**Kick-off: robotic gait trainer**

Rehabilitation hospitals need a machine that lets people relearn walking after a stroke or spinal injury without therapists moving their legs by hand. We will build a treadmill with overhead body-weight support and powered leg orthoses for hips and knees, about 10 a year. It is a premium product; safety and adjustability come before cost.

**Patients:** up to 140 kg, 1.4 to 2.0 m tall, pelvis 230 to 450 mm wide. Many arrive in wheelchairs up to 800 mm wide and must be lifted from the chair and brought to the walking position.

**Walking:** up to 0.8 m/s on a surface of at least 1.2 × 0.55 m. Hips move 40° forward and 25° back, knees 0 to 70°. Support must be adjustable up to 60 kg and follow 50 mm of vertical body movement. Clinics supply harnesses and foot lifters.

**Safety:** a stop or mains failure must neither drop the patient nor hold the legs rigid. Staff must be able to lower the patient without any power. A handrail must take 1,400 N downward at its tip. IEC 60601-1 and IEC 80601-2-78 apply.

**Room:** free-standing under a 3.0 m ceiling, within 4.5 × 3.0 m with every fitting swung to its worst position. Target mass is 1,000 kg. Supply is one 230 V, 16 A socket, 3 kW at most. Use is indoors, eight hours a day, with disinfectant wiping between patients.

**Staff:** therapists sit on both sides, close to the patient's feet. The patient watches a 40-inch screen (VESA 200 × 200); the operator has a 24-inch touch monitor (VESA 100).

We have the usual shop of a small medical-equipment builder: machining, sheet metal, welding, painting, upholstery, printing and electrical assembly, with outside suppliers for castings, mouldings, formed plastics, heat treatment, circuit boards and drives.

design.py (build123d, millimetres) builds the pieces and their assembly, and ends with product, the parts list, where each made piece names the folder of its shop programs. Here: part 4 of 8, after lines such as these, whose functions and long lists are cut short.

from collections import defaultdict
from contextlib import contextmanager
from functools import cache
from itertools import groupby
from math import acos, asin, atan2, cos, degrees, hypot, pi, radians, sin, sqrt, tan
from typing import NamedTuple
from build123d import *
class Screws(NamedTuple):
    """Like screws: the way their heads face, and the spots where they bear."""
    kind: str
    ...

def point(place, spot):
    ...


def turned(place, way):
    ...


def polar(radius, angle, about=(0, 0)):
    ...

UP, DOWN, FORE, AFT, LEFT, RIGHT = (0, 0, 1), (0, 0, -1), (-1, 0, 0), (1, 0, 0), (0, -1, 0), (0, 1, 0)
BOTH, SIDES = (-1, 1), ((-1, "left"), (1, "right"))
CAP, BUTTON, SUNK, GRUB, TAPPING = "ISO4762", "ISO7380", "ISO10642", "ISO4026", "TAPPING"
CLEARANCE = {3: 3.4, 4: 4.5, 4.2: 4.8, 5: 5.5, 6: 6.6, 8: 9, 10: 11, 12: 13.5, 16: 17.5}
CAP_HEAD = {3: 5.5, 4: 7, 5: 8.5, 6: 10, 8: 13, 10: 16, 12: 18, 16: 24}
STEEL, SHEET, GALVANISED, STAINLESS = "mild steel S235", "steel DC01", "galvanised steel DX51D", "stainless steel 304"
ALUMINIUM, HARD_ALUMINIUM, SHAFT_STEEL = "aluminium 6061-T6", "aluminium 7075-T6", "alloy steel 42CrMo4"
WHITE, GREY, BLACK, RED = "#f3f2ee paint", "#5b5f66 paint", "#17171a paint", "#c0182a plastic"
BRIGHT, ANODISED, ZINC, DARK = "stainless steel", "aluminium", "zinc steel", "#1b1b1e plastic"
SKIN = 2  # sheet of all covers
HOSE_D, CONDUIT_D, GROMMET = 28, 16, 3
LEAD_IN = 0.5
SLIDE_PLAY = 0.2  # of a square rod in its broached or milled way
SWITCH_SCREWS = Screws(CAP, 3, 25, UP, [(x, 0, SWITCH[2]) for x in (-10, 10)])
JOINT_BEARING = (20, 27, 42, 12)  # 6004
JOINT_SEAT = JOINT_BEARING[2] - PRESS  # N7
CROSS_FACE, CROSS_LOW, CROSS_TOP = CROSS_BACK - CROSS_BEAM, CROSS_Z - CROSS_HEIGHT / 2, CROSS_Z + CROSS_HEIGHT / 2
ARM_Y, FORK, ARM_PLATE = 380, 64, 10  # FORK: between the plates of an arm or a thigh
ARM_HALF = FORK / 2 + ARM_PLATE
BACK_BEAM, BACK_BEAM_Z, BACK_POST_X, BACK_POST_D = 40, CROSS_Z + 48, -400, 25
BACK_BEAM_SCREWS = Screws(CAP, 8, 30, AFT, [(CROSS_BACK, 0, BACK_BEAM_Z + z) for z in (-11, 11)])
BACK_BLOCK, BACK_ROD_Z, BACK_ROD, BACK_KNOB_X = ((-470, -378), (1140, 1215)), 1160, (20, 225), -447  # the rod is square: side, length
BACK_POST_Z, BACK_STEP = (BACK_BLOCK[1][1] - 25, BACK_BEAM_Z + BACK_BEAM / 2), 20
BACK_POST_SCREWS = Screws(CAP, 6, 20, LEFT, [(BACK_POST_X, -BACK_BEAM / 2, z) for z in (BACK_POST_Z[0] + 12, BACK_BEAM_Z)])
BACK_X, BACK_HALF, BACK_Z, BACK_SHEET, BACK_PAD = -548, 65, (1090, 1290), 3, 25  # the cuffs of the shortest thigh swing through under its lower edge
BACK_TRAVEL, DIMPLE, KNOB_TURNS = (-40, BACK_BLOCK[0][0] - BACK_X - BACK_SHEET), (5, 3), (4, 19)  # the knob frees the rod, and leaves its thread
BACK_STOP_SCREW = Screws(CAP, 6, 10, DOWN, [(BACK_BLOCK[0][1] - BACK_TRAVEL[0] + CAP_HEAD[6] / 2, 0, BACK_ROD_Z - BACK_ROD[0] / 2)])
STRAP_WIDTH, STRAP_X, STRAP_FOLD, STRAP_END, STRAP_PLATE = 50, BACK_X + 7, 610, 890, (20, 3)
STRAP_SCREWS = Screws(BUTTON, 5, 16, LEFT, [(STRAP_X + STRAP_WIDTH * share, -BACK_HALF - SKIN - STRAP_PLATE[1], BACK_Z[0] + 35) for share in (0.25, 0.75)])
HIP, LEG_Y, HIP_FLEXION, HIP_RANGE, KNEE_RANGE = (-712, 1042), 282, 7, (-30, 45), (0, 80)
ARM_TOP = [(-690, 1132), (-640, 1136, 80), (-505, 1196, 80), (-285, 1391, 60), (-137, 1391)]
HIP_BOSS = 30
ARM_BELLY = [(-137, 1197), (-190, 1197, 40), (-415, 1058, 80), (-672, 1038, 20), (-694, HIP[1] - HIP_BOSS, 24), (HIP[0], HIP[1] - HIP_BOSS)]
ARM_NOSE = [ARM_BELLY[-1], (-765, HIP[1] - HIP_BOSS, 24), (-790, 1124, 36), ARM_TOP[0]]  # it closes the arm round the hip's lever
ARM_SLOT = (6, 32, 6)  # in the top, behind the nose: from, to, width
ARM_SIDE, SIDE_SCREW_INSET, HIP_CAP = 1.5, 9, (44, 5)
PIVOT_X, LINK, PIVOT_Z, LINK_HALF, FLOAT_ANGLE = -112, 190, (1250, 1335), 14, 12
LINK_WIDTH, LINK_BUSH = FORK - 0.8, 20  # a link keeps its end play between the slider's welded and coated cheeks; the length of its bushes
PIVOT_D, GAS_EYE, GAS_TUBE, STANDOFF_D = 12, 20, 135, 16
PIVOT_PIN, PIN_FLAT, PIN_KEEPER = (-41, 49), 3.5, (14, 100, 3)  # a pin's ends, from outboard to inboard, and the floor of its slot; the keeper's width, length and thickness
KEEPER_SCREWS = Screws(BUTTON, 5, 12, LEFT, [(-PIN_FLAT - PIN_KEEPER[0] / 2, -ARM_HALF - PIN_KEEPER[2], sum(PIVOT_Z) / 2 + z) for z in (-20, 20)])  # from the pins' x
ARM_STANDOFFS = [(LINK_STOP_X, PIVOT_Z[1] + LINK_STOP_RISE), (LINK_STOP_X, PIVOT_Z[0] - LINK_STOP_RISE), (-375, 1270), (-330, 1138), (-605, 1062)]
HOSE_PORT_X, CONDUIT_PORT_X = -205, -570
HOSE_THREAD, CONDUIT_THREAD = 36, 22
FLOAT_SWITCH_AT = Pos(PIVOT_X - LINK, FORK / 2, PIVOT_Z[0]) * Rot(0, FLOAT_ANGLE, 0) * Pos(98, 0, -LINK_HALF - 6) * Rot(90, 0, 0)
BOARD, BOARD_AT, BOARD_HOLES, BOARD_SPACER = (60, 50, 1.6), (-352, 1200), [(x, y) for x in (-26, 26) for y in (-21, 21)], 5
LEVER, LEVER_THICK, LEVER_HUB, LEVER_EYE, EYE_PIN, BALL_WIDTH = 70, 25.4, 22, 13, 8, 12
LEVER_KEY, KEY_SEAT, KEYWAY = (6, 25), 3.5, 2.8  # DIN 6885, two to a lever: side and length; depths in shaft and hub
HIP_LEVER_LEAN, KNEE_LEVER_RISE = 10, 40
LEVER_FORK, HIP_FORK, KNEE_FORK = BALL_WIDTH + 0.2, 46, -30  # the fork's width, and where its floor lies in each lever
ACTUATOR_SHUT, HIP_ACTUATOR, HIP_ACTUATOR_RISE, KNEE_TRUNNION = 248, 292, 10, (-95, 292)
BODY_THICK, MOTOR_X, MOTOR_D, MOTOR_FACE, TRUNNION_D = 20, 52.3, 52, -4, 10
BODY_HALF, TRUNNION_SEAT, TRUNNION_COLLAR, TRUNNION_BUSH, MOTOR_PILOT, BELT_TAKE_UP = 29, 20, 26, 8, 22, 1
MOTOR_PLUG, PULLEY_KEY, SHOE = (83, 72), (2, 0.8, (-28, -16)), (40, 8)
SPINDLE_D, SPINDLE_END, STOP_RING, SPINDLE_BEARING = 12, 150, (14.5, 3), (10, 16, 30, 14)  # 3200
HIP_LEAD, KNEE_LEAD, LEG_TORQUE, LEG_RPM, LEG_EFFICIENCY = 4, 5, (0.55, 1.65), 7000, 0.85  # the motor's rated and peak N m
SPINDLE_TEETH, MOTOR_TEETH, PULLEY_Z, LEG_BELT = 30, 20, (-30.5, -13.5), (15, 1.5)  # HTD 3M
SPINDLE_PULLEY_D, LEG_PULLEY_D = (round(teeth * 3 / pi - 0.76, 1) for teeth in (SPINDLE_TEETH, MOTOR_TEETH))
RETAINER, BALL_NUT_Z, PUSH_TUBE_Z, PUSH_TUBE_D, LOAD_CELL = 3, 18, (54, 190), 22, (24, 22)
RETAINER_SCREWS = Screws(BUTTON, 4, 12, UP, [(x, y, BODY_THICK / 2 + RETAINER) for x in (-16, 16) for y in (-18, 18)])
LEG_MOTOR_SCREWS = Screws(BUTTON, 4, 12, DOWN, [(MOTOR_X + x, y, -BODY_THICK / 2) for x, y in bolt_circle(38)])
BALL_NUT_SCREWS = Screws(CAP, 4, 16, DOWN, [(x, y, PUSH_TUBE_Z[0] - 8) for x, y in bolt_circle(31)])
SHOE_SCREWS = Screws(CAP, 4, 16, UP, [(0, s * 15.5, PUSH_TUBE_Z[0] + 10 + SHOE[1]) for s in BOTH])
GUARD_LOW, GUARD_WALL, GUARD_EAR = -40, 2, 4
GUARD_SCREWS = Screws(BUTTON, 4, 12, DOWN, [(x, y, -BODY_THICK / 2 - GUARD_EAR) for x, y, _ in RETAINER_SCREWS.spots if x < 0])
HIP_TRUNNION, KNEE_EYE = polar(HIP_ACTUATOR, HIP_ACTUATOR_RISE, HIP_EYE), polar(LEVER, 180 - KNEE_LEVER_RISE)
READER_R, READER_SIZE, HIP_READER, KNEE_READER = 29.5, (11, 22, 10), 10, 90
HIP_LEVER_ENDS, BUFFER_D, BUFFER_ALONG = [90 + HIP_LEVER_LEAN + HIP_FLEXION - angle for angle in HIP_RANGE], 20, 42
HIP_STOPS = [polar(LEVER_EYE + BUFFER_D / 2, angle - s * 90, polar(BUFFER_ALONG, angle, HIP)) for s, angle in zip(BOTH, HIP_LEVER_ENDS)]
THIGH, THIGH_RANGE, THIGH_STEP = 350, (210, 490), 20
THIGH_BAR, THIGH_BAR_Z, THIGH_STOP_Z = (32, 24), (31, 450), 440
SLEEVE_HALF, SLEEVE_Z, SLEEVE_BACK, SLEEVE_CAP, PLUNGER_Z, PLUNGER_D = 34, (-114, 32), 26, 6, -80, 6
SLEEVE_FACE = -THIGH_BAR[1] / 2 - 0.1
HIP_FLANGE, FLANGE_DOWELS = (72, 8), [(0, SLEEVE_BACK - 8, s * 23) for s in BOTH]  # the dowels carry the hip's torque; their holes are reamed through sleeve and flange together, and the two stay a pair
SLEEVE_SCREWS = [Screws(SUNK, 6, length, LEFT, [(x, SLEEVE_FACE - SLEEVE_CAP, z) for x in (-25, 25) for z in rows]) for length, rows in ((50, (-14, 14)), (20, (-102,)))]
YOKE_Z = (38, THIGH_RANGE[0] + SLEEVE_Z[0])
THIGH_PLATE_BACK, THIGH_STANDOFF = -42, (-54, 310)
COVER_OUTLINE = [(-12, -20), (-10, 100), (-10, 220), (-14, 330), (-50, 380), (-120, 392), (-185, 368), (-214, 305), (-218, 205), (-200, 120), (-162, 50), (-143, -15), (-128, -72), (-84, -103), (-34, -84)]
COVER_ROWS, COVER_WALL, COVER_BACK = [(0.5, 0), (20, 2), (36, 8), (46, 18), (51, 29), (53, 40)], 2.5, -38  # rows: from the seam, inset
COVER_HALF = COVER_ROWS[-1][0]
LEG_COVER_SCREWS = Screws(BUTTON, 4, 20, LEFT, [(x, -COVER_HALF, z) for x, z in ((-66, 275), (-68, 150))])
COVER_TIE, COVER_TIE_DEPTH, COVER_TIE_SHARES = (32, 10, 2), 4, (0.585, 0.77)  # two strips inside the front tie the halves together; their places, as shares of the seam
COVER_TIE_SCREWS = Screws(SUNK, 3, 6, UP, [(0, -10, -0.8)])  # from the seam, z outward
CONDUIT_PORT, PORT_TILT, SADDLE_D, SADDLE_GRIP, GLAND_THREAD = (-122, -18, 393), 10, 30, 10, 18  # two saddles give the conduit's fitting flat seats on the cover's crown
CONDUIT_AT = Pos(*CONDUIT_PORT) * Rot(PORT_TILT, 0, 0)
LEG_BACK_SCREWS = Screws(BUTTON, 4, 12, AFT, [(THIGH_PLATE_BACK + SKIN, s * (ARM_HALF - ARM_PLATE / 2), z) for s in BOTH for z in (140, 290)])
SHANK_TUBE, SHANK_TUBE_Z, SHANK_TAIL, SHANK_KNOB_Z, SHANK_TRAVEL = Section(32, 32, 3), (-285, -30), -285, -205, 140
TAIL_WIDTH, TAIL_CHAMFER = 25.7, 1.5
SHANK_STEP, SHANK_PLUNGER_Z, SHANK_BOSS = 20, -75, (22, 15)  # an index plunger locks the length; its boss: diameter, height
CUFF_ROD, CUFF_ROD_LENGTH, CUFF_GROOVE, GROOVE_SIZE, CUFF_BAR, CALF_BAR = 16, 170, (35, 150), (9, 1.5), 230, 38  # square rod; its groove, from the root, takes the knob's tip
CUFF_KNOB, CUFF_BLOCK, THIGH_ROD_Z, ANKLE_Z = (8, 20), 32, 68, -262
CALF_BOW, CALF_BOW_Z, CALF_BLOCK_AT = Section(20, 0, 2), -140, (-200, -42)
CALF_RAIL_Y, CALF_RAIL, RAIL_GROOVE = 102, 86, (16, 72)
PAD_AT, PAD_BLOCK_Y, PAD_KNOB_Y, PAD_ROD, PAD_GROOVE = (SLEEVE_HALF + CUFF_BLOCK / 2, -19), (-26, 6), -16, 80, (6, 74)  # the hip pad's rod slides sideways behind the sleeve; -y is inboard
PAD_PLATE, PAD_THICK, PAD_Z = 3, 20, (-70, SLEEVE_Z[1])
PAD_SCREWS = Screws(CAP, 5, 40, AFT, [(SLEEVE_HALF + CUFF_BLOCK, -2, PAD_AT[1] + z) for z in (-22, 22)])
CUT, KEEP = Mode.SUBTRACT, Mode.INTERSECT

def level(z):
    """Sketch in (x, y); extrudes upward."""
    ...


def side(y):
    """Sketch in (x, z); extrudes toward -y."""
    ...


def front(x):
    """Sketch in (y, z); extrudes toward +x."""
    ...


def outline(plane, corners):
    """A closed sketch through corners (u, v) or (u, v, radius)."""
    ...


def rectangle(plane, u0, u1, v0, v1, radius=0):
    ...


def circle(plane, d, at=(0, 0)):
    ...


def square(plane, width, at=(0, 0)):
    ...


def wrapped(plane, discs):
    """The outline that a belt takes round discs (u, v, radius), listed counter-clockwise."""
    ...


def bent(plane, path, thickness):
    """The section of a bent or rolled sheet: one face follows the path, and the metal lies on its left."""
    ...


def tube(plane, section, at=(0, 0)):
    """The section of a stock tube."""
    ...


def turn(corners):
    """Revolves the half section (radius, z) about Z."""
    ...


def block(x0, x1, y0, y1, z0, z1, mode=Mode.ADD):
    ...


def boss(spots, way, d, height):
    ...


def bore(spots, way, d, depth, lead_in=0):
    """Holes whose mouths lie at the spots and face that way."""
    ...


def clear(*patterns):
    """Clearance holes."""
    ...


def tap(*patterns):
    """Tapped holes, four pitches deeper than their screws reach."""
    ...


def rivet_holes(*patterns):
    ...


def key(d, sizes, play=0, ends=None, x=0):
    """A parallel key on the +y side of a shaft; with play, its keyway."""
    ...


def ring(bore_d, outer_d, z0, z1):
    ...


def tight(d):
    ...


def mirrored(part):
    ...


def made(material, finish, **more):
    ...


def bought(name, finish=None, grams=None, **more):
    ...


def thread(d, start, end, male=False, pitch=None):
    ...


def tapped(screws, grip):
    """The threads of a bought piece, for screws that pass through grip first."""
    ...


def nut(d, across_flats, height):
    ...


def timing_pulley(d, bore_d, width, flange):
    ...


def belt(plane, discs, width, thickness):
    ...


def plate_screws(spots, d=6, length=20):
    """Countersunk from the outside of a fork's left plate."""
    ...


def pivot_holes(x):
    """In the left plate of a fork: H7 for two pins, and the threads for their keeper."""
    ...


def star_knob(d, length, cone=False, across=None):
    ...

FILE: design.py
@bought("star knob 30, stud M8 x 20", DARK, 22, threads=[thread(8, (0, 0, 0), (0, 0, -CUFF_KNOB[1]), male=True)])
def make_shank_knob():
    """The calf's bow passes beside it."""
    return star_knob(*CUFF_KNOB, across=30)


# ---------------------------------------------------------------- back support


@made(ALUMINIUM, WHITE)
def make_back_beam():
    half = BACK_BEAM / 2
    with BuildPart() as p:
        extrude(rectangle(front(CROSS_FACE), -half, half, BACK_BEAM_Z - half, BACK_BEAM_Z + half), BACK_POST_X - 25 - CROSS_FACE)
        tap(BACK_BEAM_SCREWS)
        bore([(BACK_POST_X, 0, BACK_BEAM_Z + half)], UP, BACK_POST_D, BACK_BEAM)
        clear(BACK_POST_SCREWS)
    return p.part


@made(STAINLESS, BRIGHT)
def make_back_post():
    with BuildPart() as p:
        extrude(circle(level(BACK_POST_Z[0]), BACK_POST_D, (BACK_POST_X, 0)), BACK_POST_Z[1] - BACK_POST_Z[0])
        tap(BACK_POST_SCREWS)
    return p.part


@made(ALUMINIUM, ANODISED)
def make_back_block():
    (x0, x1), (z0, z1) = BACK_BLOCK
    with BuildPart() as p:
        extrude(rectangle(front(x0), -BACK_BEAM / 2, BACK_BEAM / 2, z0, z1), x1 - x0)
        extrude(square(front(x0), BACK_ROD[0] + SLIDE_PLAY, (0, BACK_ROD_Z)), x1 - x0, mode=CUT)
        bore([(BACK_POST_X, 0, z1)], UP, BACK_POST_D, z1 - BACK_POST_Z[0] + 2)
        clear(BACK_POST_SCREWS)
        bore([(BACK_KNOB_X, 0, z1)], UP, 6, z1 - BACK_ROD_Z)
        bore([(BACK_KNOB_X, 0, z1)], UP, CLEARANCE[6], 30)
    return p.part


@made(STAINLESS, BRIGHT)
def make_back_rod():
    """The knob's cone seats in one of its holes, and presses it on the floor of its way."""
    width, length = BACK_ROD
    with BuildPart() as p:
        extrude(square(front(BACK_X + BACK_SHEET), width, (0, BACK_ROD_Z)), length)
        bore([(BACK_KNOB_X + k * BACK_STEP, 0, BACK_ROD_Z + width / 2) for k in range(-3, 3)], UP, *DIMPLE)
        tap(BACK_STOP_SCREW)
    return p.part


@made(STAINLESS, BLACK)
def make_back_plate():
    wing, r = BACK_X + STRAP_WIDTH + 8, 2 * BACK_SHEET
    with BuildPart() as p:
        extrude(bent(level(BACK_Z[0]), [(wing, BACK_HALF), (BACK_X, BACK_HALF, r), (BACK_X, -BACK_HALF, r), (wing, -BACK_HALF)], BACK_SHEET), BACK_Z[1] - BACK_Z[0])
        rivet_holes(*STRAP_SCREWS.both_sides())
    return p.part


@made("foam", RED)
def make_back_pad():
    """Sealed all round with a sprayed polyurethane skin."""
    with BuildPart() as p:
        extrude(rectangle(front(BACK_X), -BACK_HALF, BACK_HALF, *BACK_Z, 25), -BACK_PAD)
    return p.part


@made("fabric", RED)
def make_pelvic_strap():
    """Webbing with a polyurethane coat; it hangs doubled, its end held up by hook tape, until a patient is strapped in."""
    inner, outer, r = -BACK_HALF, -BACK_HALF - 4 * SKIN, 2 * SKIN
    with BuildPart() as p:
        extrude(bent(front(STRAP_X), [(outer, STRAP_END), (outer, STRAP_FOLD, r), (inner, STRAP_FOLD, r), (inner, BACK_Z[0] + 60)], SKIN), STRAP_WIDTH)
        clear(STRAP_SCREWS)
    return p.part


@made(STAINLESS, BRIGHT)
def make_strap_plate():
    """Clamps the webbing over its whole width"""
    (height, thick), z = STRAP_PLATE, STRAP_SCREWS.spots[0][2]
    with BuildPart() as p:
        extrude(rectangle(side(-BACK_HALF - SKIN), STRAP_X, STRAP_X + STRAP_WIDTH, z - height / 2, z + height / 2, 3), thick)
        clear(STRAP_SCREWS)
    return p.part


def buckle_half(length):
    """About the middle of the strap's end, which enters it from below."""
    with BuildPart() as p:
        extrude(rectangle(side(3), -STRAP_WIDTH / 2 - 5, STRAP_WIDTH / 2 + 5, -18, length, 5), 10)
        block(-STRAP_WIDTH / 2, STRAP_WIDTH / 2, -SKIN / 2, SKIN / 2, -18, 0, CUT)
    return p.part


@bought("side-release buckle 50, 2.5 kN: the plug, with ladder lock", DARK, 14, material="acetal (POM)")
def make_buckle_plug():
    with BuildPart() as p:
        add(buckle_half(8))
        for x, half in ((-20, 3), (0, 4), (20, 3)):
            block(x - half, x + half, -5, 1, 8, 42)
    return p.part


@bought("side-release buckle 50, 2.5 kN: the socket", DARK, 16, material="acetal (POM)")
def make_buckle_socket():
    with BuildPart() as p:
        add(buckle_half(46))
        block(-24, 24, -5.2, 1.2, 10, 46, CUT)
    return p.part


# ---------------------------------------------------------------- pelvic arm


def edge_screws(line, spans):
    """Two on each of these straight spans of a strip that lies on the left of the line."""
    patterns = []
    for k in spans:
        a, b = Vector(line[k][0], 0, line[k][1]), Vector(line[k + 1][0], 0, line[k + 1][1])
        out = Vector(a.Z - b.Z, 0, b.X - a.X).normalized()
        patterns.append(Screws(BUTTON, 4, 10, tuple(out), [tuple((a + b) / 2 + out * SKIN + Vector(0, s * (ARM_HALF - ARM_PLATE / 2), 0)) for s in BOTH]))
    return patterns


def inside_edge(line, k, share):
    a, b = Vector(*line[k][:2]), Vector(*line[k + 1][:2])
    spot = a + (b - a) * share + (b - a).normalized().rotate(Axis.Z, -90) * SIDE_SCREW_INSET
    return spot.X, -ARM_HALF - ARM_SIDE, spot.Y


ARM_TOP_SCREWS, ARM_BELLY_SCREWS, ARM_NOSE_SCREWS = edge_screws(ARM_TOP, (1, 2, 3)), edge_screws(ARM_BELLY, (1, 2)), edge_screws(ARM_NOSE, (0, 2))
ARM_SIDE_SCREWS = Screws(BUTTON, 4, 10, LEFT, [inside_edge(*place) for place in ((ARM_TOP, 1, 0.25), (ARM_TOP, 2, 0.25), (ARM_TOP, 2, 0.7), (ARM_TOP, 3, 0.85), (ARM_BELLY, 1, 0.1), (ARM_BELLY, 1, 0.7),
                                                                                 (ARM_BELLY, 2, 0.25), (ARM_BELLY, 2, 0.9), (ARM_NOSE, 1, 0.62))])


def reader_place(centre, angle):
    return Pos(centre[0], FORK / 2, centre[1]) * Rot(0, -angle, 0) * Pos(READER_R, 0, 0) * Rot(90, 0, 0)


READER_SCREWS = Screws(CAP, 3, 16, UP, [(0, y, READER_SIZE[2]) for y in (-7, 7)])
BOARD_PLACE = Pos(BOARD_AT[0], FORK / 2 - BOARD_SPACER, BOARD_AT[1]) * Rot(90, 0, 0)
BOARD_SCREWS = Screws(CAP, 3, 12, UP, [(x, y, BOARD[2]) for x, y in BOARD_HOLES])


def fork_holes(joint_at, trunnion, *screws):
    bore([(joint_at[0], -FORK / 2, joint_at[1])], RIGHT, JOINT_SEAT, ARM_PLATE, LEAD_IN)
    bore([(trunnion[0], -FORK / 2, trunnion[1])], RIGHT, TRUNNION_SEAT, ARM_PLATE, LEAD_IN)
    clear(*screws)


def arm_outline(y):
    return outline(side(y), ARM_TOP[1:] + ARM_BELLY[:-1] + ARM_NOSE[1:-1])


@cache
def arm_plate():
    with BuildPart() as p:
        extrude(arm_outline(-FORK / 2), ARM_PLATE)
        fork_holes(HIP, HIP_TRUNNION, plate_screws(ARM_STANDOFFS))
        pivot_holes(PIVOT_X - LINK)
        bore([(x, -FORK / 2, z) for x, z in HIP_STOPS], RIGHT, tight(PIVOT_D), ARM_PLATE, LEAD_IN)
        tap(*ARM_TOP_SCREWS, *ARM_BELLY_SCREWS, *ARM_NOSE_SCREWS, ARM_SIDE_SCREWS)
    return p.part


@made(ALUMINIUM, WHITE)
def make_left_arm_plate():
    return arm_plate()


@made(ALUMINIUM, WHITE)
def make_right_arm_plate():
    with BuildPart() as p:
        add(mirrored(arm_plate()))
        tap(READER_SCREWS.moved(reader_place(HIP, HIP_READER))._replace(length=20), BOARD_SCREWS.moved(BOARD_PLACE)._replace(length=20), SWITCH_SCREWS.moved(FLOAT_SWITCH_AT)._replace(length=30))
    return p.part


@made(SHEET, WHITE)
def make_arm_top():
    ((x0, z0), (x1, z1, _)), (start, end, width) = ARM_TOP[:2], ARM_SLOT
    first_flat = Plane((x0, 0, z0), x_dir=(x1 - x0, 0, z1 - z0), z_dir=(z0 - z1, 0, x1 - x0))
    with BuildPart() as p:
        extrude(bent(side(ARM_HALF), ARM_TOP, SKIN), 2 * ARM_HALF)
        extrude(rectangle(first_flat, start, end, -width / 2, width / 2, width / 2), SKIN, mode=CUT)
        clear(*ARM_TOP_SCREWS)
        bore([(HOSE_PORT_X, 0, ARM_TOP[-1][1])], DOWN, HOSE_THREAD + 0.5, SKIN)
    return p.part


def on_belly(x):
    (x0, z0, _), (x1, z1, _) = ARM_BELLY[2:4]
    return x, 0, z0 + (x - x0) * (z1 - z0) / (x1 - x0)


@made(SHEET, WHITE)
def make_arm_belly():
    with BuildPart() as p:
        extrude(bent(side(ARM_HALF), ARM_BELLY, SKIN), 2 * ARM_HALF)
        clear(*ARM_BELLY_SCREWS)
        bore([on_belly(CONDUIT_PORT_X)], -Vector(ARM_BELLY_SCREWS[1].way), CONDUIT_THREAD + 0.5, SKIN)
    return p.part


@made(SHEET, WHITE)
def make_arm_nose():
    with BuildPart() as p:
        extrude(bent(side(ARM_HALF), ARM_NOSE, SKIN), 2 * ARM_HALF)
        clear(*ARM_NOSE_SCREWS)
    return p.part


@made("aluminium 5052-H32", WHITE)
def make_arm_side():
    """Covers the pins and screws of the outboard plate."""
    with BuildPart() as p:
        extrude(arm_outline(-ARM_HALF), ARM_SIDE)
        bore([(HIP[0], -ARM_HALF, HIP[1])], RIGHT, HIP_CAP[0] + 2, ARM_SIDE)
        clear(ARM_SIDE_SCREWS)
    return p.part


@bought(f"polyurethane buffer sleeve {PIVOT_D} x {BUFFER_D} x {FORK - 1}, 95 Shore A", "#b8862b plastic", 15, material="TPU")
def make_hip_buffer():
    return ring(PIVOT_D, BUFFER_D, 0.5 - FORK / 2, FORK / 2 - 0.5)


def connector(bore_d, thread_d, height):
    r = thread_d / 2
    with BuildPart() as p:
        turn([(bore_d / 2, -SKIN - 7), (r, -SKIN - 7), (r, 0), (r + 3, 0), (r + 3, height - 6), (r - 1, height - 6), (r - 1, height, 1), (bore_d / 2, height)])
    return p.part


def connector_thread(d):
    return [thread(d, (0, 0, 0), (0, 0, -SKIN - 7), male=True, pitch=1.5)]


@bought(f"keyed hybrid connector M{HOSE_THREAD} for a {HOSE_D} hose, plug and panel socket", DARK, 90, threads=connector_thread(HOSE_THREAD))
def make_hose_connector():
    return connector(HOSE_D, HOSE_THREAD, 24)


@bought(f"keyed hybrid connector M{CONDUIT_THREAD} for a {CONDUIT_D} conduit, plug and panel socket", DARK, 45, threads=connector_thread(CONDUIT_THREAD))
def make_conduit_connector():
    return connector(CONDUIT_D, CONDUIT_THREAD, 20)


@bought(f"hose fitting M{HOSE_THREAD} x 1.5 for a corrugated {HOSE_D} hose, with locking clip, for mounting from behind", DARK, 25, threads=[thread(HOSE_THREAD, (0, 0, -SKIN), (0, 0, 9), male=True, pitch=1.5)])
def make_hose_gland():
    """Its clip holds the hose by the corrugations; only its flange lies under the sheet."""
    r, inner = HOSE_THREAD / 2, HOSE_D / 2
    with BuildPart() as p:
        turn([(inner, -SKIN - 2), (r + 3, -SKIN - 2), (r + 3, -SKIN), (r, -SKIN), (r, 9), (r - 0.8, 9), (r - 0.8, 28, 1), (inner, 28)])
    return p.part


@bought(f"conduit fitting M{CONDUIT_THREAD} x 1.5 with long thread, for a {CONDUIT_D} conduit, with locking clip", DARK, 12,
        threads=[thread(CONDUIT_THREAD, (0, 0, 0), (0, 0, -GLAND_THREAD), male=True, pitch=1.5)])
def make_conduit_gland():
    r, inner = CONDUIT_THREAD / 2, CONDUIT_D / 2
    with BuildPart() as p:
        turn([(inner, -GLAND_THREAD), (r, -GLAND_THREAD), (r, 0), (r + 2.5, 0), (r + 2.5, 4), (r, 4), (r, 18, 1), (inner, 18)])
    return p.part


@bought(f"panel nut M{HOSE_THREAD} x 1.5", DARK, 6, threads=[thread(HOSE_THREAD, (0, 0, 0), (0, 0, 6), pitch=1.5)])
def make_hose_nut():
    return nut(HOSE_THREAD, 46, 6)


@made(ALUMINIUM, ANODISED)
def make_standoff():
    r, half = STANDOFF_D / 2, FORK / 2
    with BuildPart() as p:
        turn([(0, -half), (r - LEAD_IN, -half), (r, LEAD_IN - half), (r, half - LEAD_IN), (r - LEAD_IN, half), (0, half)])
        for way in (UP, DOWN):
            bore([(0, 0, way[2] * half)], way, 6, 16)
    return p.part


@made(ALUMINIUM, ANODISED)
def make_parallel_link():
    """Forked at one end, for the gas spring."""
    half = LINK_WIDTH / 2
    with BuildPart() as p:
        extrude(rectangle(level(-LINK_HALF), -LINK_HALF, LINK + LINK_HALF, -half, half), 2 * LINK_HALF)
        extrude(rectangle(level(-LINK_HALF), -30, 80, -GAS_EYE / 2, GAS_EYE / 2, 7), 2 * LINK_HALF, mode=CUT)
        bore([(x, half, 0) for x in (0, LINK)], RIGHT, PIVOT_D + 2, 2 * half)
    return p.part


@made(SHAFT_STEEL, "blackened steel")
def make_pivot_pin():
    """A slip fit, g6 in H7; the keeper lies in its slot, so that it neither walks nor turns."""
    r, (tip, head) = PIVOT_D / 2 - 0.01, PIVOT_PIN
    with BuildPart() as p:
        turn([(0, tip), (r - 1, tip), (r, tip + 1), (r, head - LEAD_IN), (r - LEAD_IN, head), (0, head)])
        block(-PIVOT_D, -PIN_FLAT, -PIVOT_D, PIVOT_D, ARM_HALF - 0.1, ARM_HALF + PIN_KEEPER[2] + 0.1, CUT)
    return p.part


@made(STAINLESS, BRIGHT)
def make_pin_keeper():
    width, length, thick = PIN_KEEPER
    with BuildPart() as p:
        extrude(rectangle(side(-ARM_HALF), -PIN_FLAT - width, -PIN_FLAT, (sum(PIVOT_Z) - length) / 2, (sum(PIVOT_Z) + length) / 2, 2), thick)
        clear(KEEPER_SCREWS)
    return p.part


@bought("polymer plain bearing 12 x 14 x 20, bore E10 when pressed in", "#3a3a3c plastic", 2)
def make_link_bush():
    return ring(PIVOT_D + 0.05, PIVOT_D + 2.06, 0, LINK_BUSH)


# Fitted rod downward; with the arm propped on its upper stop it is fully out, and its pins slide out by hand.
GAS_SPRING, GAS_LENGTH = "gas spring 8/18, 610 N, stroke 40, 224 between its two eyes", hypot(LINK, PIVOT_Z[1] - PIVOT_Z[0])


def gas_eye(z):
    extrude(circle(side(GAS_EYE / 2 - 0.2), 22, (0, z)), GAS_EYE - 0.4)
    bore([(0, GAS_EYE / 2, z)], RIGHT, PIVOT_D + 0.05, GAS_EYE)


@bought(GAS_SPRING, BLACK, 130)
def make_gas_spring_tube():
    with BuildPart() as p:
        turn([(0, 8), (5, 8), (5, 16), (9, 18), (9, GAS_TUBE), (4.03, GAS_TUBE), (4.03, 40), (0, 40)])
        gas_eye(0)
    return p.part


@bought(GAS_SPRING, "chrome", 70)
def make_gas_spring_rod():
    with BuildPart() as p:
        boss([(0, 0, 70)], UP, 8, GAS_LENGTH - 78)
        gas_eye(GAS_LENGTH)
    return p.part


@made("FR4", "green")
def make_load_cell_board():
    """Two bridge amplifiers, for the hip's and the knee's load cell."""
    with BuildPart() as p:
        extrude(rectangle(Plane.XY, -BOARD[0] / 2, BOARD[0] / 2, -BOARD[1] / 2, BOARD[1] / 2), BOARD[2])
        bore([(x, y, 0) for x, y in BOARD_HOLES], DOWN, 3.2, BOARD[2])
    return p.part


@bought("self-retaining nylon spacer 3.2 x 6 x 5", "white plastic", material="PA6")
def make_board_spacer():
    return ring(3.2, 6, -BOARD_SPACER, 0)


# ---------------------------------------------------------------- ball screw actuator


def take_up(z, x, y, d):
    """A slot along which the motor tensions its belt."""
    return rectangle(level(z), x - d / 2 - BELT_TAKE_UP, x + d / 2 + BELT_TAKE_UP, y - d / 2, y + d / 2, d / 2)

@made(ALUMINIUM, ANODISED)
def make_actuator_body():
    top = BODY_THICK / 2
    with BuildPart() as p:
        extrude(rectangle(level(-top), -25, MOTOR_X + 30, -BODY_HALF, BODY_HALF, 8), BODY_THICK)
        bore([(0, 0, top)], UP, SPINDLE_BEARING[2], SPINDLE_BEARING[3], LEAD_IN)
        bore([(0, 0, top)], UP, 25, BODY_THICK)
        extrude(take_up(MOTOR_FACE, MOTOR_X, 0, MOTOR_D + 1), BODY_THICK, mode=CUT)
        extrude([take_up(-top, MOTOR_X, 0, MOTOR_PILOT), *(take_up(-top, x, y, CLEARANCE[4]) for x, y, _ in LEG_MOTOR_SCREWS.spots)], BODY_THICK, mode=CUT)
        tap(RETAINER_SCREWS._replace(length=BODY_THICK + RETAINER))
        for way in (LEFT, RIGHT):
            bore([(0, way[1] * BODY_HALF, 0)], way, TRUNNION_D + 2, TRUNNION_BUSH + 1)
    return p.part


@made(SHAFT_STEEL, "blackened steel")
def make_trunnion_pin():
    """Pressed into its plate from inside the fork, up to its collar, so that it cannot work out."""
    seat, collar, journal, c = TRUNNION_SEAT / 2 + 0.02, FORK / 2 - BODY_HALF - 0.2, TRUNNION_D / 2 - 0.01, LEAD_IN
    with BuildPart() as p:
        turn([(0, -ARM_PLATE), (seat - c, -ARM_PLATE), (seat, c - ARM_PLATE), (seat, 0), (TRUNNION_COLLAR / 2, 0), (TRUNNION_COLLAR / 2, collar),
              (journal, collar), (journal, collar + TRUNNION_BUSH - c), (journal - c, collar + TRUNNION_BUSH), (0, collar + TRUNNION_BUSH)])
    return p.part


@bought("wrapped PTFE bush 10 x 12 x 8", "bronze", 3)
def make_trunnion_bush():
    return ring(TRUNNION_D + 0.05, TRUNNION_D + 2, -TRUNNION_BUSH, 0)


@made(STAINLESS, BRIGHT)
def make_bearing_retainer():
    with BuildPart() as p:
        extrude(rectangle(level(BODY_THICK / 2), -23, 23, -25, 25, 6), RETAINER)
        bore([(0, 0, BODY_THICK / 2)], DOWN, 25, RETAINER)
        clear(RETAINER_SCREWS)
    return p.part


SPINDLE_THRUST, SPINDLE_SEAT = "double-row angular contact bearing 3200-2RS", (BODY_THICK / 2 - SPINDLE_BEARING[3], BODY_THICK / 2)


@bought(SPINDLE_THRUST, BRIGHT, 38)
def make_spindle_bearing_outer():
    return ring(SPINDLE_BEARING[1] + 0.1, SPINDLE_BEARING[2], *SPINDLE_SEAT)


@bought(SPINDLE_THRUST, BRIGHT, 13)
def make_spindle_bearing_inner():
    return ring(*SPINDLE_BEARING[:2], *SPINDLE_SEAT)


HIP_BALL_SCREW, KNEE_BALL_SCREW = (f"ball screw 12 x {lead} with flange nut, wipers and stop ring, end machined and keyed" for lead in (HIP_LEAD, KNEE_LEAD))
SPINDLE_THREAD = [thread(8, (0, 0, PULLEY_Z[0] + 1), (0, 0, PULLEY_Z[0] - 6), male=True)]


def leg_spindle():
    """The ring at its tip stops the nut some degrees past the joint's range."""
    (low, high), r, tip = SPINDLE_SEAT, STOP_RING[0] / 2, SPINDLE_END + STOP_RING[1]
    with BuildPart() as p:
        turn([(0, PULLEY_Z[0] - 6), (4, PULLEY_Z[0] - 6), (4, low + 0.5), (5, low + 0.5), (5, high), (SPINDLE_D / 2, high), (SPINDLE_D / 2, SPINDLE_END), (r, SPINDLE_END), (r, tip - 1), (r - 1, tip), (0, tip)])
        key(8, PULLEY_KEY)
    return p.part


def leg_ball_nut():
    face = PUSH_TUBE_Z[0]
    with BuildPart() as p:
        turn([(SPINDLE_D / 2 + 0.03, BALL_NUT_Z), (11, BALL_NUT_Z), (11, face - 8), (20, face - 8), (20, face), (SPINDLE_D / 2 + 0.03, face)])
        clear(BALL_NUT_SCREWS)
    return p.part


@bought(HIP_BALL_SCREW, BRIGHT, 130, threads=SPINDLE_THREAD)
def make_hip_spindle():
    return leg_spindle()


@bought(HIP_BALL_SCREW, BRIGHT, 120)
def make_hip_ball_nut():
    return leg_ball_nut()


@bought(KNEE_BALL_SCREW, BRIGHT, 130, threads=SPINDLE_THREAD)
def make_knee_spindle():
    return leg_spindle()


@bought(KNEE_BALL_SCREW, BRIGHT, 120)
def make_knee_ball_nut():
    return leg_ball_nut()


def leg_pulley(d, x, hub):
    with BuildPart() as p:
        with Locations((x, 0, PULLEY_Z[0])):
            add(timing_pulley(d, 8, PULLEY_Z[1] - PULLEY_Z[0], 1.5))
        if hub:
            add(ring(8, 15, PULLEY_Z[1], SPINDLE_SEAT[0]))
        bore([(x + d / 2, 0, sum(PULLEY_Z) / 2)], AFT, 3, d / 2)
        key(8, PULLEY_KEY, 0.2, (PULLEY_Z[0], SPINDLE_SEAT[0]), x)
    return p.part


def pulley_thread(d, x):
    return [thread(3, (x + d / 2, 0, sum(PULLEY_Z) / 2), (x + 4, 0, sum(PULLEY_Z) / 2))]


@bought("timing pulley HTD 3M-15, 30 teeth, bore 8 with keyway, with hub", ANODISED, 28, threads=pulley_thread(SPINDLE_PULLEY_D, 0))
def make_spindle_pulley():
    return leg_pulley(SPINDLE_PULLEY_D, 0, True)


@bought("timing pulley HTD 3M-15, 20 teeth, bore 8 with keyway", ANODISED, 10, threads=pulley_thread(LEG_PULLEY_D, MOTOR_X))
def make_leg_motor_pulley():
    return leg_pulley(LEG_PULLEY_D, MOTOR_X, False)


@bought("self-locking thin nut M8, all metal", BRIGHT, 3, threads=[thread(8, (0, 0, 0), (0, 0, 4))])
def make_spindle_nut():
    return nut(8, 13, 4)


@bought("timing belt HTD 180-3M-15", "black rubber", 6, material="rubber")
def make_leg_belt():
    return belt(level(PULLEY_Z[0] + 1), [(0, 0, SPINDLE_PULLEY_D / 2), (MOTOR_X, 0, LEG_PULLEY_D / 2)], *LEG_BELT)


@made("PA12", DARK)
def make_belt_guard():
    """Keeps fingers and cables out of the toothed belt."""
    face, discs = -BODY_THICK / 2, [(0, 0, SPINDLE_PULLEY_D / 2 + 3.5), (MOTOR_X, 0, LEG_PULLEY_D / 2 + 3.5)]
    with BuildPart() as p:
        extrude(wrapped(level(GUARD_LOW), [(x, y, r + GUARD_WALL) for x, y, r in discs]), face - 2.6 - GUARD_LOW)  # it clears the motor's screws
        extrude(rectangle(level(face), -22, -10, -24, 24, 5), -GUARD_EAR)
        extrude(wrapped(level(GUARD_LOW + GUARD_WALL), discs), -GUARD_LOW, mode=CUT)
        bore([(x, y, face) for x, y, _ in GUARD_SCREWS.spots], UP, CLEARANCE[4], GUARD_EAR)
    return p.part


LEG_MOTOR = f"brushless servo motor 48 V 400 W, {LEG_TORQUE[0]} N m, {LEG_TORQUE[1]} N m peak, {LEG_RPM} rpm, with keyed shaft, encoder and keyed elbow plug"


@bought(LEG_MOTOR, BLACK, 820, threads=tapped(LEG_MOTOR_SCREWS, BODY_THICK / 2 + MOTOR_FACE))
def make_leg_motor():
    r, z = MOTOR_D / 2, MOTOR_FACE
    with BuildPart() as p:
        with Locations((MOTOR_X, 0, 0)):
            add(Solid.revolve(outline(Plane.XZ, [(4.03, z - 2), (10.98, z - 2), (10.98, z), (r, z), (r, z + 76), (20, z + 76), (20, z + 90, 3), (0, z + 90), (0, z + 30), (4.03, z + 30)]), 360, Axis.Z))
        block(MOTOR_X, MOTOR_PLUG[0] + 5, -7, 7, MOTOR_PLUG[1], z + 88)
        tap(LEG_MOTOR_SCREWS)
    return p.part


@bought(LEG_MOTOR, BRIGHT, 22)
def make_leg_motor_shaft():
    with BuildPart() as p:
        boss([(MOTOR_X, 0, PULLEY_Z[0])], UP, 8, MOTOR_FACE + 30 - PULLEY_Z[0])
        key(8, PULLEY_KEY, x=MOTOR_X)
    return p.part


@made(HARD_ALUMINIUM, ANODISED)
def make_push_tube():
    (z0, z1), r = PUSH_TUBE_Z, PUSH_TUBE_D / 2
    with BuildPart() as p:
        turn([(0, z0), (20 - LEAD_IN, z0), (20, z0 + LEAD_IN), (20, z0 + 10), (r, z0 + 10, 1), (r, z1 - LEAD_IN), (r - LEAD_IN, z1), (0, z1)])
        bore([(0, 0, z0)], DOWN, STOP_RING[0] + 0.5, SPINDLE_END + STOP_RING[1] + 5 - z0)
        bore([(0, 0, z1)], UP, 8, 18)
        tap(BALL_NUT_SCREWS, SHOE_SCREWS)
    return p.part


@made("acetal (POM)", "white plastic")
def make_nut_shoe():
    """Slides between the fork's plates, and takes the ball nut's torque off load cell and rod end."""
    (width, thick), half, z = SHOE, FORK / 2 - 0.3, SHOE_SCREWS.spots[0][2]
    with BuildPart() as p:
        extrude(rectangle(level(z), -width / 2, width / 2, -half, half, 3), -thick)
        bore([(0, 0, z)], UP, PUSH_TUBE_D + 2.2, thick)
        clear(SHOE_SCREWS)
    return p.part


CELL_END = PUSH_TUBE_Z[1] + LOAD_CELL[1]


@bought("in-line load cell 5 kN, 350 ohm bridge, M8, with keyed plug and spiral lead", BRIGHT, 70, threads=[thread(8, (0, 0, PUSH_TUBE_Z[1]), (0, 0, PUSH_TUBE_Z[1] - 12), male=True), thread(8, (0, 0, CELL_END), (0, 0, CELL_END - 12))])
def make_load_cell():
    z, r = PUSH_TUBE_Z[1], LOAD_CELL[0] / 2
    with BuildPart() as p:
        turn([(0, z - 12), (4, z - 12), (4, z), (r, z), (r, CELL_END - 3), (8, CELL_END), (4, CELL_END), (4, CELL_END - 12), (0, CELL_END - 12)])
        boss([(r - 1, 0, z + 10)], AFT, 6, 5)  # its plug
    return p.part


@bought("rod end M8 with PTFE-lined ball, bore 8, and locknut", BRIGHT, 36, threads=[thread(8, (0, 0, CELL_END), (0, 0, CELL_END - 10), male=True)])
def make_rod_end():
    with BuildPart() as p:
        turn([(0, CELL_END - 10), (4, CELL_END - 10), (4, CELL_END), (7, CELL_END), (7, CELL_END + 4), (4, CELL_END + 4), (4, ACTUATOR_SHUT - 8), (0, ACTUATOR_SHUT - 8)])
        extrude(circle(side(4.5), 24, (0, ACTUATOR_SHUT)), 9)
        extrude(circle(side(BALL_WIDTH / 2), 12, (0, ACTUATOR_SHUT)), BALL_WIDTH)
        bore([(0, BALL_WIDTH / 2, ACTUATOR_SHUT)], RIGHT, EYE_PIN + 0.04, BALL_WIDTH)
    return p.part


# ---------------------------------------------------------------- hip and knee

SEALED_BEARING, SNAP_RING, SHIM = "sealed ball bearing 6004-2RS NR, with snap ring", (46.3, 2, 1.1), 0.5  # ISO 464: the ring's diameter, its distance from the face, its thickness
BEARING_INSET = FORK / 2 - SNAP_RING[1] - SNAP_RING[2]
BEARING_OUTSET = BEARING_INSET + JOINT_BEARING[3]


@bought(SEALED_BEARING, BRIGHT, 50)
def make_joint_bearing_outer():
    inner, outer, rim, groove = JOINT_BEARING[1] / 2 + 0.05, JOINT_BEARING[2] / 2, SNAP_RING[0] / 2, BEARING_INSET + SNAP_RING[1]
    with BuildPart() as p:
        turn([(inner, BEARING_INSET), (outer, BEARING_INSET), (outer, groove), (rim, groove), (rim, FORK / 2), (outer, FORK / 2), (outer, BEARING_OUTSET), (inner, BEARING_OUTSET)])
    return p.part


@bought(SEALED_BEARING, BRIGHT, 20)
def make_joint_bearing_inner():
    return ring(*JOINT_BEARING[:2], BEARING_INSET, BEARING_OUTSET)


@bought(f"shim ring DIN 988, 20 x 28 x {SHIM}", "steel", 1, material="steel")
def make_joint_shim():
    """Chosen from 0.1 to 1 on the bench, so that the fork closes with 0 to 0.1 of end play and no load on the balls."""
    return ring(JOINT_BEARING[0] + 0.1, 28, LEVER_THICK / 2, LEVER_THICK / 2 + SHIM)


@made(ALUMINIUM, ANODISED)
def make_joint_spacer():
    return ring(JOINT_BEARING[0] + 0.2, 26, LEVER_THICK / 2, BEARING_INSET)


SHAFT_R, LEVER_BORE = JOINT_BEARING[0] / 2 + 0.005, JOINT_BEARING[0] + 0.02  # k5 in H7
RING_SCREW = Screws(GRUB, 4, 5, AFT, [(SHAFT_R + 5, 0, 17.5)])


@bought("magnetic encoder ring 46 on a hub, bore 20, for a set screw", BRIGHT, 80, threads=tapped(RING_SCREW._replace(length=3.6), 0))
def make_encoder_ring():
    inner = SHAFT_R + 0.02
    with BuildPart() as p:
        turn([(inner, LEVER_THICK / 2 + SHIM), (15, LEVER_THICK / 2 + SHIM), (15, 22), (23, 22), (23, 28), (13, 28), (13, BEARING_INSET), (inner, BEARING_INSET)])
        tap(RING_SCREW)
    return p.part


@bought("absolute magnetic read head 5 V, 17 bit", DARK, 5)
def make_encoder_head():
    with BuildPart() as p:
        extrude(rectangle(Plane.XY, -READER_SIZE[0] / 2, READER_SIZE[0] / 2, -READER_SIZE[1] / 2, READER_SIZE[1] / 2, 2), READER_SIZE[2])
        clear(READER_SCREWS)
    return p.part


def lever_arm(angle, length, half, end_r):
    """The corners of an arm that leaves a lever's hub."""
    return [(*polar(half, angle + s * 90, polar(along, angle)), r) for s, along, r in ((-1, 0, 0), (-1, length, end_r), (1, length, end_r), (1, 0, 0))]


def lever_blank(keys_turned, *arms):
    plane = side(LEVER_THICK / 2)
    blank = (circle(plane, 2 * LEVER_HUB) + [outline(plane, arm) for arm in arms]).faces()[0]
    roots = [v for v in blank.vertices() if abs(hypot(v.X, v.Z) - LEVER_HUB) < 1e-4 and abs(v.Z) > 1e-6]
    extrude(blank.fillet_2d(7, roots), LEVER_THICK, dir=LEFT)
    bore([(0, LEVER_THICK / 2, 0)], RIGHT, LEVER_BORE, LEVER_THICK)
    with Locations(Rot(0, keys_turned, 0)):
        Box(JOINT_BEARING[0] + 2 * KEYWAY, LEVER_THICK, LEVER_KEY[0], mode=CUT)


@made(HARD_ALUMINIUM, ANODISED)
def make_hip_lever():
    with BuildPart() as p:
        lever_blank(HIP_FLEXION + HIP_LEVER_LEAN, lever_arm(90, LEVER + LEVER_EYE, LEVER_EYE, LEVER_EYE))
        block(-30, 30, -LEVER_FORK / 2, LEVER_FORK / 2, HIP_FORK, 100, CUT)
        bore([(0, LEVER_THICK / 2, LEVER)], RIGHT, tight(EYE_PIN), LEVER_THICK)
    return p.part


@made(HARD_ALUMINIUM, ANODISED)
def make_knee_lever():
    """Its tail is the upper shank; its arm meets the thigh bar just past a straight knee."""
    with BuildPart() as p:
        lever_blank(0, lever_arm(180 - KNEE_LEVER_RISE, LEVER + LEVER_EYE, LEVER_EYE, LEVER_EYE), lever_arm(-90, -SHANK_TAIL, TAIL_WIDTH / 2, 3))
        block(-100, KNEE_FORK, -LEVER_FORK / 2, LEVER_FORK / 2, 0, 100, CUT)
        bore([(KNEE_EYE[0], LEVER_THICK / 2, KNEE_EYE[1])], RIGHT, tight(EYE_PIN), LEVER_THICK)
        chamfer(p.edges().filter_by(Axis.Z).filter_by(lambda edge: edge.length > 200), TAIL_CHAMFER)  # for the tube's inside corners
        bore([(-TAIL_WIDTH / 2, 0, SHANK_KNOB_Z)], FORE, CUFF_KNOB[0], TAIL_WIDTH)
        bore([(0, LEVER_THICK / 2, SHANK_PLUNGER_Z - out) for out in range(0, SHANK_TRAVEL + 1, SHANK_STEP)], RIGHT, PLUNGER_D + 0.1, LEVER_THICK)
    return p.part


HIP_SHAFT_AT, HIP_SHAFT_MIDDLE = Pos(0, SLEEVE_BACK, 0) * Rot(-90, 0, 0), ARM_Y - LEG_Y - SLEEVE_BACK
HIP_CAP_SCREW = Screws(SUNK, 6, 16, UP, [(0, 0, ARM_HALF + HIP_CAP[1])])
KEY_PLACES = [Rot(0, 0, angle) * Pos(JOINT_BEARING[0] / 2 - KEY_SEAT, 0, 0) for angle in (0, 180)]


def key_outline():
    width, length = LEVER_KEY
    return rectangle(front(0), -width / 2, width / 2, -length / 2, length / 2, width / 2)


def key_seats(z):
    extrude([Pos(0, 0, z) * place * key_outline() for place in KEY_PLACES], LEVER_KEY[0], mode=CUT)


@bought("parallel key DIN 6885 A 6 x 6 x 25", "steel", 7, material="steel")
def make_lever_key():
    with BuildPart() as p:
        extrude(key_outline(), LEVER_KEY[0])
    return p.part


@made(ALUMINIUM, WHITE)
def make_hip_cap():
    """Clamps both inner rings and the lever against the shaft's shoulder."""
    r, top = HIP_CAP[0] / 2, ARM_HALF + HIP_CAP[1]
    with BuildPart() as p:
        turn([(0, BEARING_OUTSET), (13, BEARING_OUTSET), (13, ARM_HALF + 0.5), (r, ARM_HALF + 0.5), (r, top - 1.5), (r - 1.5, top), (0, top)])
        clear(HIP_CAP_SCREW)
    return p.part


@made(SHAFT_STEEL, "blackened steel")
def make_hip_shaft():
    middle, flange, t = HIP_SHAFT_MIDDLE, HIP_FLANGE[0] / 2, HIP_FLANGE[1]
    with BuildPart() as p:
        turn([(0, -3), (9.48, -3), (9.98, -2.5), (9.98, 0), (flange - LEAD_IN, 0), (flange, LEAD_IN), (flange, t - LEAD_IN), (flange - LEAD_IN, t), (13, t, 2), (13, middle - BEARING_OUTSET),
              (SHAFT_R, middle - BEARING_OUTSET), (SHAFT_R, middle + BEARING_OUTSET - 1.5), (SHAFT_R - 1, middle + BEARING_OUTSET - 0.5), (0, middle + BEARING_OUTSET - 0.5)])
        tap(SLEEVE_SCREWS[0].moved(HIP_SHAFT_AT.inverse()))
        bore([point(HIP_SHAFT_AT.inverse(), spot) for spot in FLANGE_DOWELS], DOWN, tight(8), 16)
        tap(HIP_CAP_SCREW.moved(Pos(0, 0, middle)))
        key_seats(middle)
    return p.part


@made(SHAFT_STEEL, "blackened steel")
def make_knee_shaft():
    with BuildPart() as p:
        turn([(0, -BEARING_OUTSET), (SHAFT_R - 1, -BEARING_OUTSET), (SHAFT_R, 1 - BEARING_OUTSET), (SHAFT_R, -BEARING_INSET), (13, -BEARING_INSET), (13, -LEVER_THICK / 2), (SHAFT_R, -LEVER_THICK / 2),
              (SHAFT_R, BEARING_OUTSET - 1), (SHAFT_R - 1, BEARING_OUTSET), (0, BEARING_OUTSET)])
        key_seats(0)
    return p.part


# ---------------------------------------------------------------- thigh and shank


def sleeve_outline(y):
    return rectangle(side(y), -SLEEVE_HALF, SLEEVE_HALF, *SLEEVE_Z, 6)


@made(ALUMINIUM, ANODISED)
def make_thigh_sleeve():
    with BuildPart() as p:
        extrude(sleeve_outline(SLEEVE_BACK), SLEEVE_BACK - SLEEVE_FACE)
        block(-THIGH_BAR[0] / 2 - 0.1, THIGH_BAR[0] / 2 + 0.1, SLEEVE_FACE, -SLEEVE_FACE, *SLEEVE_Z, CUT)
        bore([(0, SLEEVE_BACK, 0)], RIGHT, 20, 4)  # the shaft's pilot
        bore([(x, SLEEVE_BACK, z) for x, _, z in FLANGE_DOWELS], RIGHT, 8, SLEEVE_BACK)
        bore([(x, SLEEVE_FACE, z) for x, _, z in SLEEVE_SCREWS[0].spots], LEFT, CLEARANCE[6], 50)
        tap(SLEEVE_SCREWS[1])
        bore([(SLEEVE_HALF, 0, PLUNGER_Z)], AFT, 12, 2 * SLEEVE_HALF)  # the plunger, on either leg
        for x, way in ((SLEEVE_HALF, AFT), (-SLEEVE_HALF, FORE)):  # the pad's block, on either leg
            bore([(x, y, z) for _, y, z in PAD_SCREWS.spots], way, PAD_SCREWS.d, 14)
    return p.part


@made(ALUMINIUM, ANODISED)
def make_sleeve_cap():
    """Its slot stops the thigh at its greatest length."""
    with BuildPart() as p:
        extrude(sleeve_outline(SLEEVE_FACE), SLEEVE_CAP)
        extrude(rectangle(side(SLEEVE_FACE), -4, 4, THIGH_STOP_Z - THIGH_RANGE[1] - CAP_HEAD[4] / 2, SLEEVE_Z[1] + 10, 4), SLEEVE_CAP, mode=CUT)
        clear(*SLEEVE_SCREWS)
    return p.part


@made("foam", DARK)
def make_hip_pad():
    """Sealed all round with a sprayed polyurethane skin."""
    with BuildPart() as p:
        extrude(rectangle(side(PAD_BLOCK_Y[0] - PAD_PLATE), -SLEEVE_HALF, SLEEVE_HALF, *PAD_Z, 15), PAD_THICK)
    return p.part


@made(STAINLESS, BRIGHT)
def make_pad_plate():
    (x, z), (low, high), half = PAD_AT, PAD_Z, SLEEVE_HALF
    with BuildPart() as p:
        extrude(outline(side(PAD_BLOCK_Y[0]), [(-half, low, 15), (half, low, 15), (x + 14, z - 14, 10), (x + 14, z + 14, 10), (half, high, 15), (-half, high, 15)]), PAD_PLATE)
        extrude(square(side(PAD_BLOCK_Y[0]), CUFF_ROD + SLIDE_PLAY, PAD_AT), PAD_PLATE, mode=CUT)  # the rod is welded in from the pad's side
    return p.part


@made(STAINLESS, BRIGHT)
def make_pad_rod():
    return grooved_rod(PAD_ROD + PAD_PLATE, [PAD_PLATE + end for end in PAD_GROOVE])


@made(ALUMINIUM, ANODISED)
def make_pad_block():
    x, z = PAD_AT
    with BuildPart() as p:
        block(SLEEVE_HALF, SLEEVE_HALF + CUFF_BLOCK, *PAD_BLOCK_Y, z - 30, z + 30)
        extrude(square(side(PAD_BLOCK_Y[1]), CUFF_ROD + SLIDE_PLAY, PAD_AT), CUFF_BLOCK, mode=CUT)
        bore([(x + CUFF_BLOCK / 2, PAD_KNOB_Y, z)], AFT, CUFF_KNOB[0], CUFF_BLOCK / 2)
        clear(PAD_SCREWS)
    return p.part


PLUNGER = "index plunger M12, pin 6, with return spring"


@bought(PLUNGER, "blackened steel", 22, threads=[thread(12, (0, 0, 0), (0, 0, -16), male=True)])
def make_plunger_body():
    with BuildPart() as p:
        turn([(3.03, -16), (6, -16), (6, 0), (8, 0), (8, 12), (3.03, 12)])
    return p.part


@bought(PLUNGER, DARK, 14)
def make_plunger_pin():
    tip = THIGH_BAR[0] / 2 - SLEEVE_HALF - 6
    with BuildPart() as p:
        turn([(0, tip), (2.3, tip), (3, tip + 0.7), (3, 12), (8, 12), (7, 20), (12, 24), (12, 30, 3), (0, 30)])
    return p.part


YOKE_SCREWS = plate_screws([(0, THIGH_ROD_Z + s * 18) for s in BOTH], 8, 40)


@made(HARD_ALUMINIUM, ANODISED)
def make_thigh_bar():
    width, thick = THIGH_BAR
    with BuildPart() as p:
        extrude(rectangle(level(THIGH_BAR_Z[0]), -width / 2, width / 2, -thick / 2, thick / 2), THIGH_BAR_Z[1] - THIGH_BAR_Z[0])
        bore([(width / 2, 0, length + PLUNGER_Z) for length in range(THIGH_RANGE[0], THIGH_RANGE[1] + 1, THIGH_STEP)], AFT, PLUNGER_D + 0.1, 8)
        bore([(x, -thick / 2, z) for x, _, z in YOKE_SCREWS.spots], LEFT, YOKE_SCREWS.d, thick)
        bore([(0, -thick / 2, THIGH_STOP_Z)], LEFT, 4, thick)
    return p.part


@made(ALUMINIUM, ANODISED)
def make_yoke_spacer():
    """In the outboard one's channel slides the thigh cuff's rod."""
    half, way = THIGH_BAR[0] / 2, CUFF_ROD + SLIDE_PLAY
    with BuildPart() as p:
        extrude(rectangle(level(YOKE_Z[0]), -half, half, -FORK / 2, -THIGH_BAR[1] / 2), YOKE_Z[1] - YOKE_Z[0])
        block(-half, half, -FORK / 2, way - FORK / 2, THIGH_ROD_Z - way / 2, THIGH_ROD_Z + way / 2, CUT)
        bore([(x, -FORK / 2, z) for x, _, z in YOKE_SCREWS.spots], LEFT, CLEARANCE[YOKE_SCREWS.d], FORK)
    return p.part


@cache
def thigh_plate():
    r, back = HIP_BOSS, THIGH_PLATE_BACK
    with BuildPart() as p:
        extrude(outline(side(-FORK / 2), [(-r, -r, r), (r, -r, r), (r, 10, 40), (16, 45, 40), (16, 98, 8), (back, 112, 10), (back, 325, 6), (-115, 318, 20), (-108, 120, 30), (-r, 30, 30)]), ARM_PLATE)
        fork_holes((0, 0), KNEE_TRUNNION, plate_screws([THIGH_STANDOFF]), YOKE_SCREWS)
        tap(LEG_COVER_SCREWS, LEG_BACK_SCREWS)
        bore([(0, -FORK / 2, THIGH_ROD_Z)], RIGHT, CUFF_KNOB[0], ARM_PLATE)
    return p.part


@made(ALUMINIUM, ANODISED)
def make_left_thigh_plate():
    return thigh_plate()


@made(ALUMINIUM, ANODISED)
def make_right_thigh_plate():
    with BuildPart() as p:
        add(mirrored(thigh_plate()))
        tap(READER_SCREWS.moved(reader_place((0, 0), KNEE_READER))._replace(length=20))
    return p.part


COVER_SEAM = Edge.make_spline([Vector(x, z) for x, z in COVER_OUTLINE], periodic=True)


def on_cover_seam(share):
    """Its z faces outward, and its y is the leg's."""
    spot, along = COVER_SEAM.position_at(share), COVER_SEAM.tangent_at(share)
    return Plane((spot.X, 0, spot.Y), x_dir=(-along.X, 0, -along.Y), z_dir=(along.Y, 0, -along.X)).location


@cache
def cover_section(y, inset):
    spots = [COVER_SEAM.position_at(k / 48) + COVER_SEAM.tangent_at(k / 48).rotate(Axis.Z, 90) * inset for k in range(48)]
    return Wire([side(y) * Edge.make_spline(spots, periodic=True, parameters=list(range(49)))])


def cover_body(wall):
    """Half of the leg cover, lofted from its seam to its flat side; with a wall, the room inside it."""
    sections = []
    for k, (y, inset) in enumerate(COVER_ROWS):
        before, after = COVER_ROWS[max(k - 1, 0)], COVER_ROWS[min(k + 1, len(COVER_ROWS) - 1)]
        lean = pi / 2 if k == len(COVER_ROWS) - 1 else atan2(after[1] - before[1], after[0] - before[0]) * bool(k)
        sections.append(cover_section(wall * sin(lean) - y, inset + wall * cos(lean)))
    return Solid.make_loft(sections)


@cache
def leg_cover():
    with BuildPart() as p:
        add(cover_body(0))
        add(cover_body(COVER_WALL), mode=CUT)
        block(COVER_BACK, 50, -100, 100, -200, 500, CUT)
        clear(LEG_COVER_SCREWS, *(COVER_TIE_SCREWS.moved(on_cover_seam(share)) for share in COVER_TIE_SHARES))
    return p.part


@made("ABS", WHITE)
def make_left_leg_cover():
    with BuildPart() as p:
        add(leg_cover())
        bore([CONDUIT_PORT], turned(CONDUIT_AT, UP), CONDUIT_THREAD + 0.5, SADDLE_GRIP)
    return p.part


def saddle(wall, mode):
    """What is left of a ring round the conduit's fitting outside the cover, or inside it."""
    with BuildPart() as p:
        add(ring(CONDUIT_THREAD + 0.5, SADDLE_D, -SADDLE_GRIP, 0))
        add(CONDUIT_AT.inverse() * cover_body(wall), mode=mode)
    return p.part


@made("PA12", DARK)
def make_outer_saddle():
    return saddle(0, CUT)


@made("PA12", DARK)
def make_inner_saddle():
    return saddle(COVER_WALL, KEEP)


@made("ABS", WHITE)
def make_right_leg_cover():
    return mirrored(leg_cover())


@made(STAINLESS, BRIGHT)
def make_cover_tie():
    length, width, thick = COVER_TIE
    with BuildPart() as p:
        extrude(rectangle(level(-COVER_TIE_DEPTH), -width / 2, width / 2, -length / 2, length / 2, 2), -thick)
        tap(*COVER_TIE_SCREWS.both_sides())
    return p.part


@bought("self-adhesive nylon spacer 4.3 x 10 x 8.5", "white plastic", material="PA6")
def make_cover_spacer():
    return ring(4.3, 10, ARM_HALF - COVER_HALF, -COVER_WALL)


@made(SHEET, WHITE)
def make_leg_cover_back():
    with BuildPart() as p:
        extrude(rectangle(front(THIGH_PLATE_BACK), -46, 46, 124, 318, 8), SKIN)
        clear(LEG_BACK_SCREWS)
    return p.part


@made(STAINLESS, BRIGHT)
def make_shank_tube():
    """The ends of its slot are the shank's stops; the knob draws its front wall on to the tail, and the plunger passes either side wall."""
    half = CLEARANCE[CUFF_KNOB[0]] / 2
    ends = SHANK_KNOB_Z - CUFF_KNOB[0] / 2, SHANK_KNOB_Z + SHANK_TRAVEL + CUFF_KNOB[0] / 2
    with BuildPart() as p:
        extrude(tube(level(SHANK_TUBE_Z[0]), SHANK_TUBE), SHANK_TUBE_Z[1] - SHANK_TUBE_Z[0])
        extrude(rectangle(front(-SHANK_TUBE.w / 2), -half, half, *ends, half), SHANK_TUBE.wall, mode=CUT)
        bore([(0, SHANK_TUBE.w / 2, SHANK_PLUNGER_Z)], RIGHT, 12.5, SHANK_TUBE.w)
    return p.part


@made(STAINLESS, BRIGHT)
def make_plunger_boss():
    return ring(12, SHANK_BOSS[0], 0, SHANK_BOSS[1])


def calf_bow_path(s):
    (x, z), out = CALF_BLOCK_AT, s * (SHANK_TUBE.w + CALF_BOW.w) / 2
    return [(SHANK_TUBE.w / 2, out, CALF_BOW_Z), (x, out, CALF_BOW_Z, 70), (x, -s * 50, z, 2 * CALF_BOW.w), (x, -s * CALF_RAIL_Y, z)]
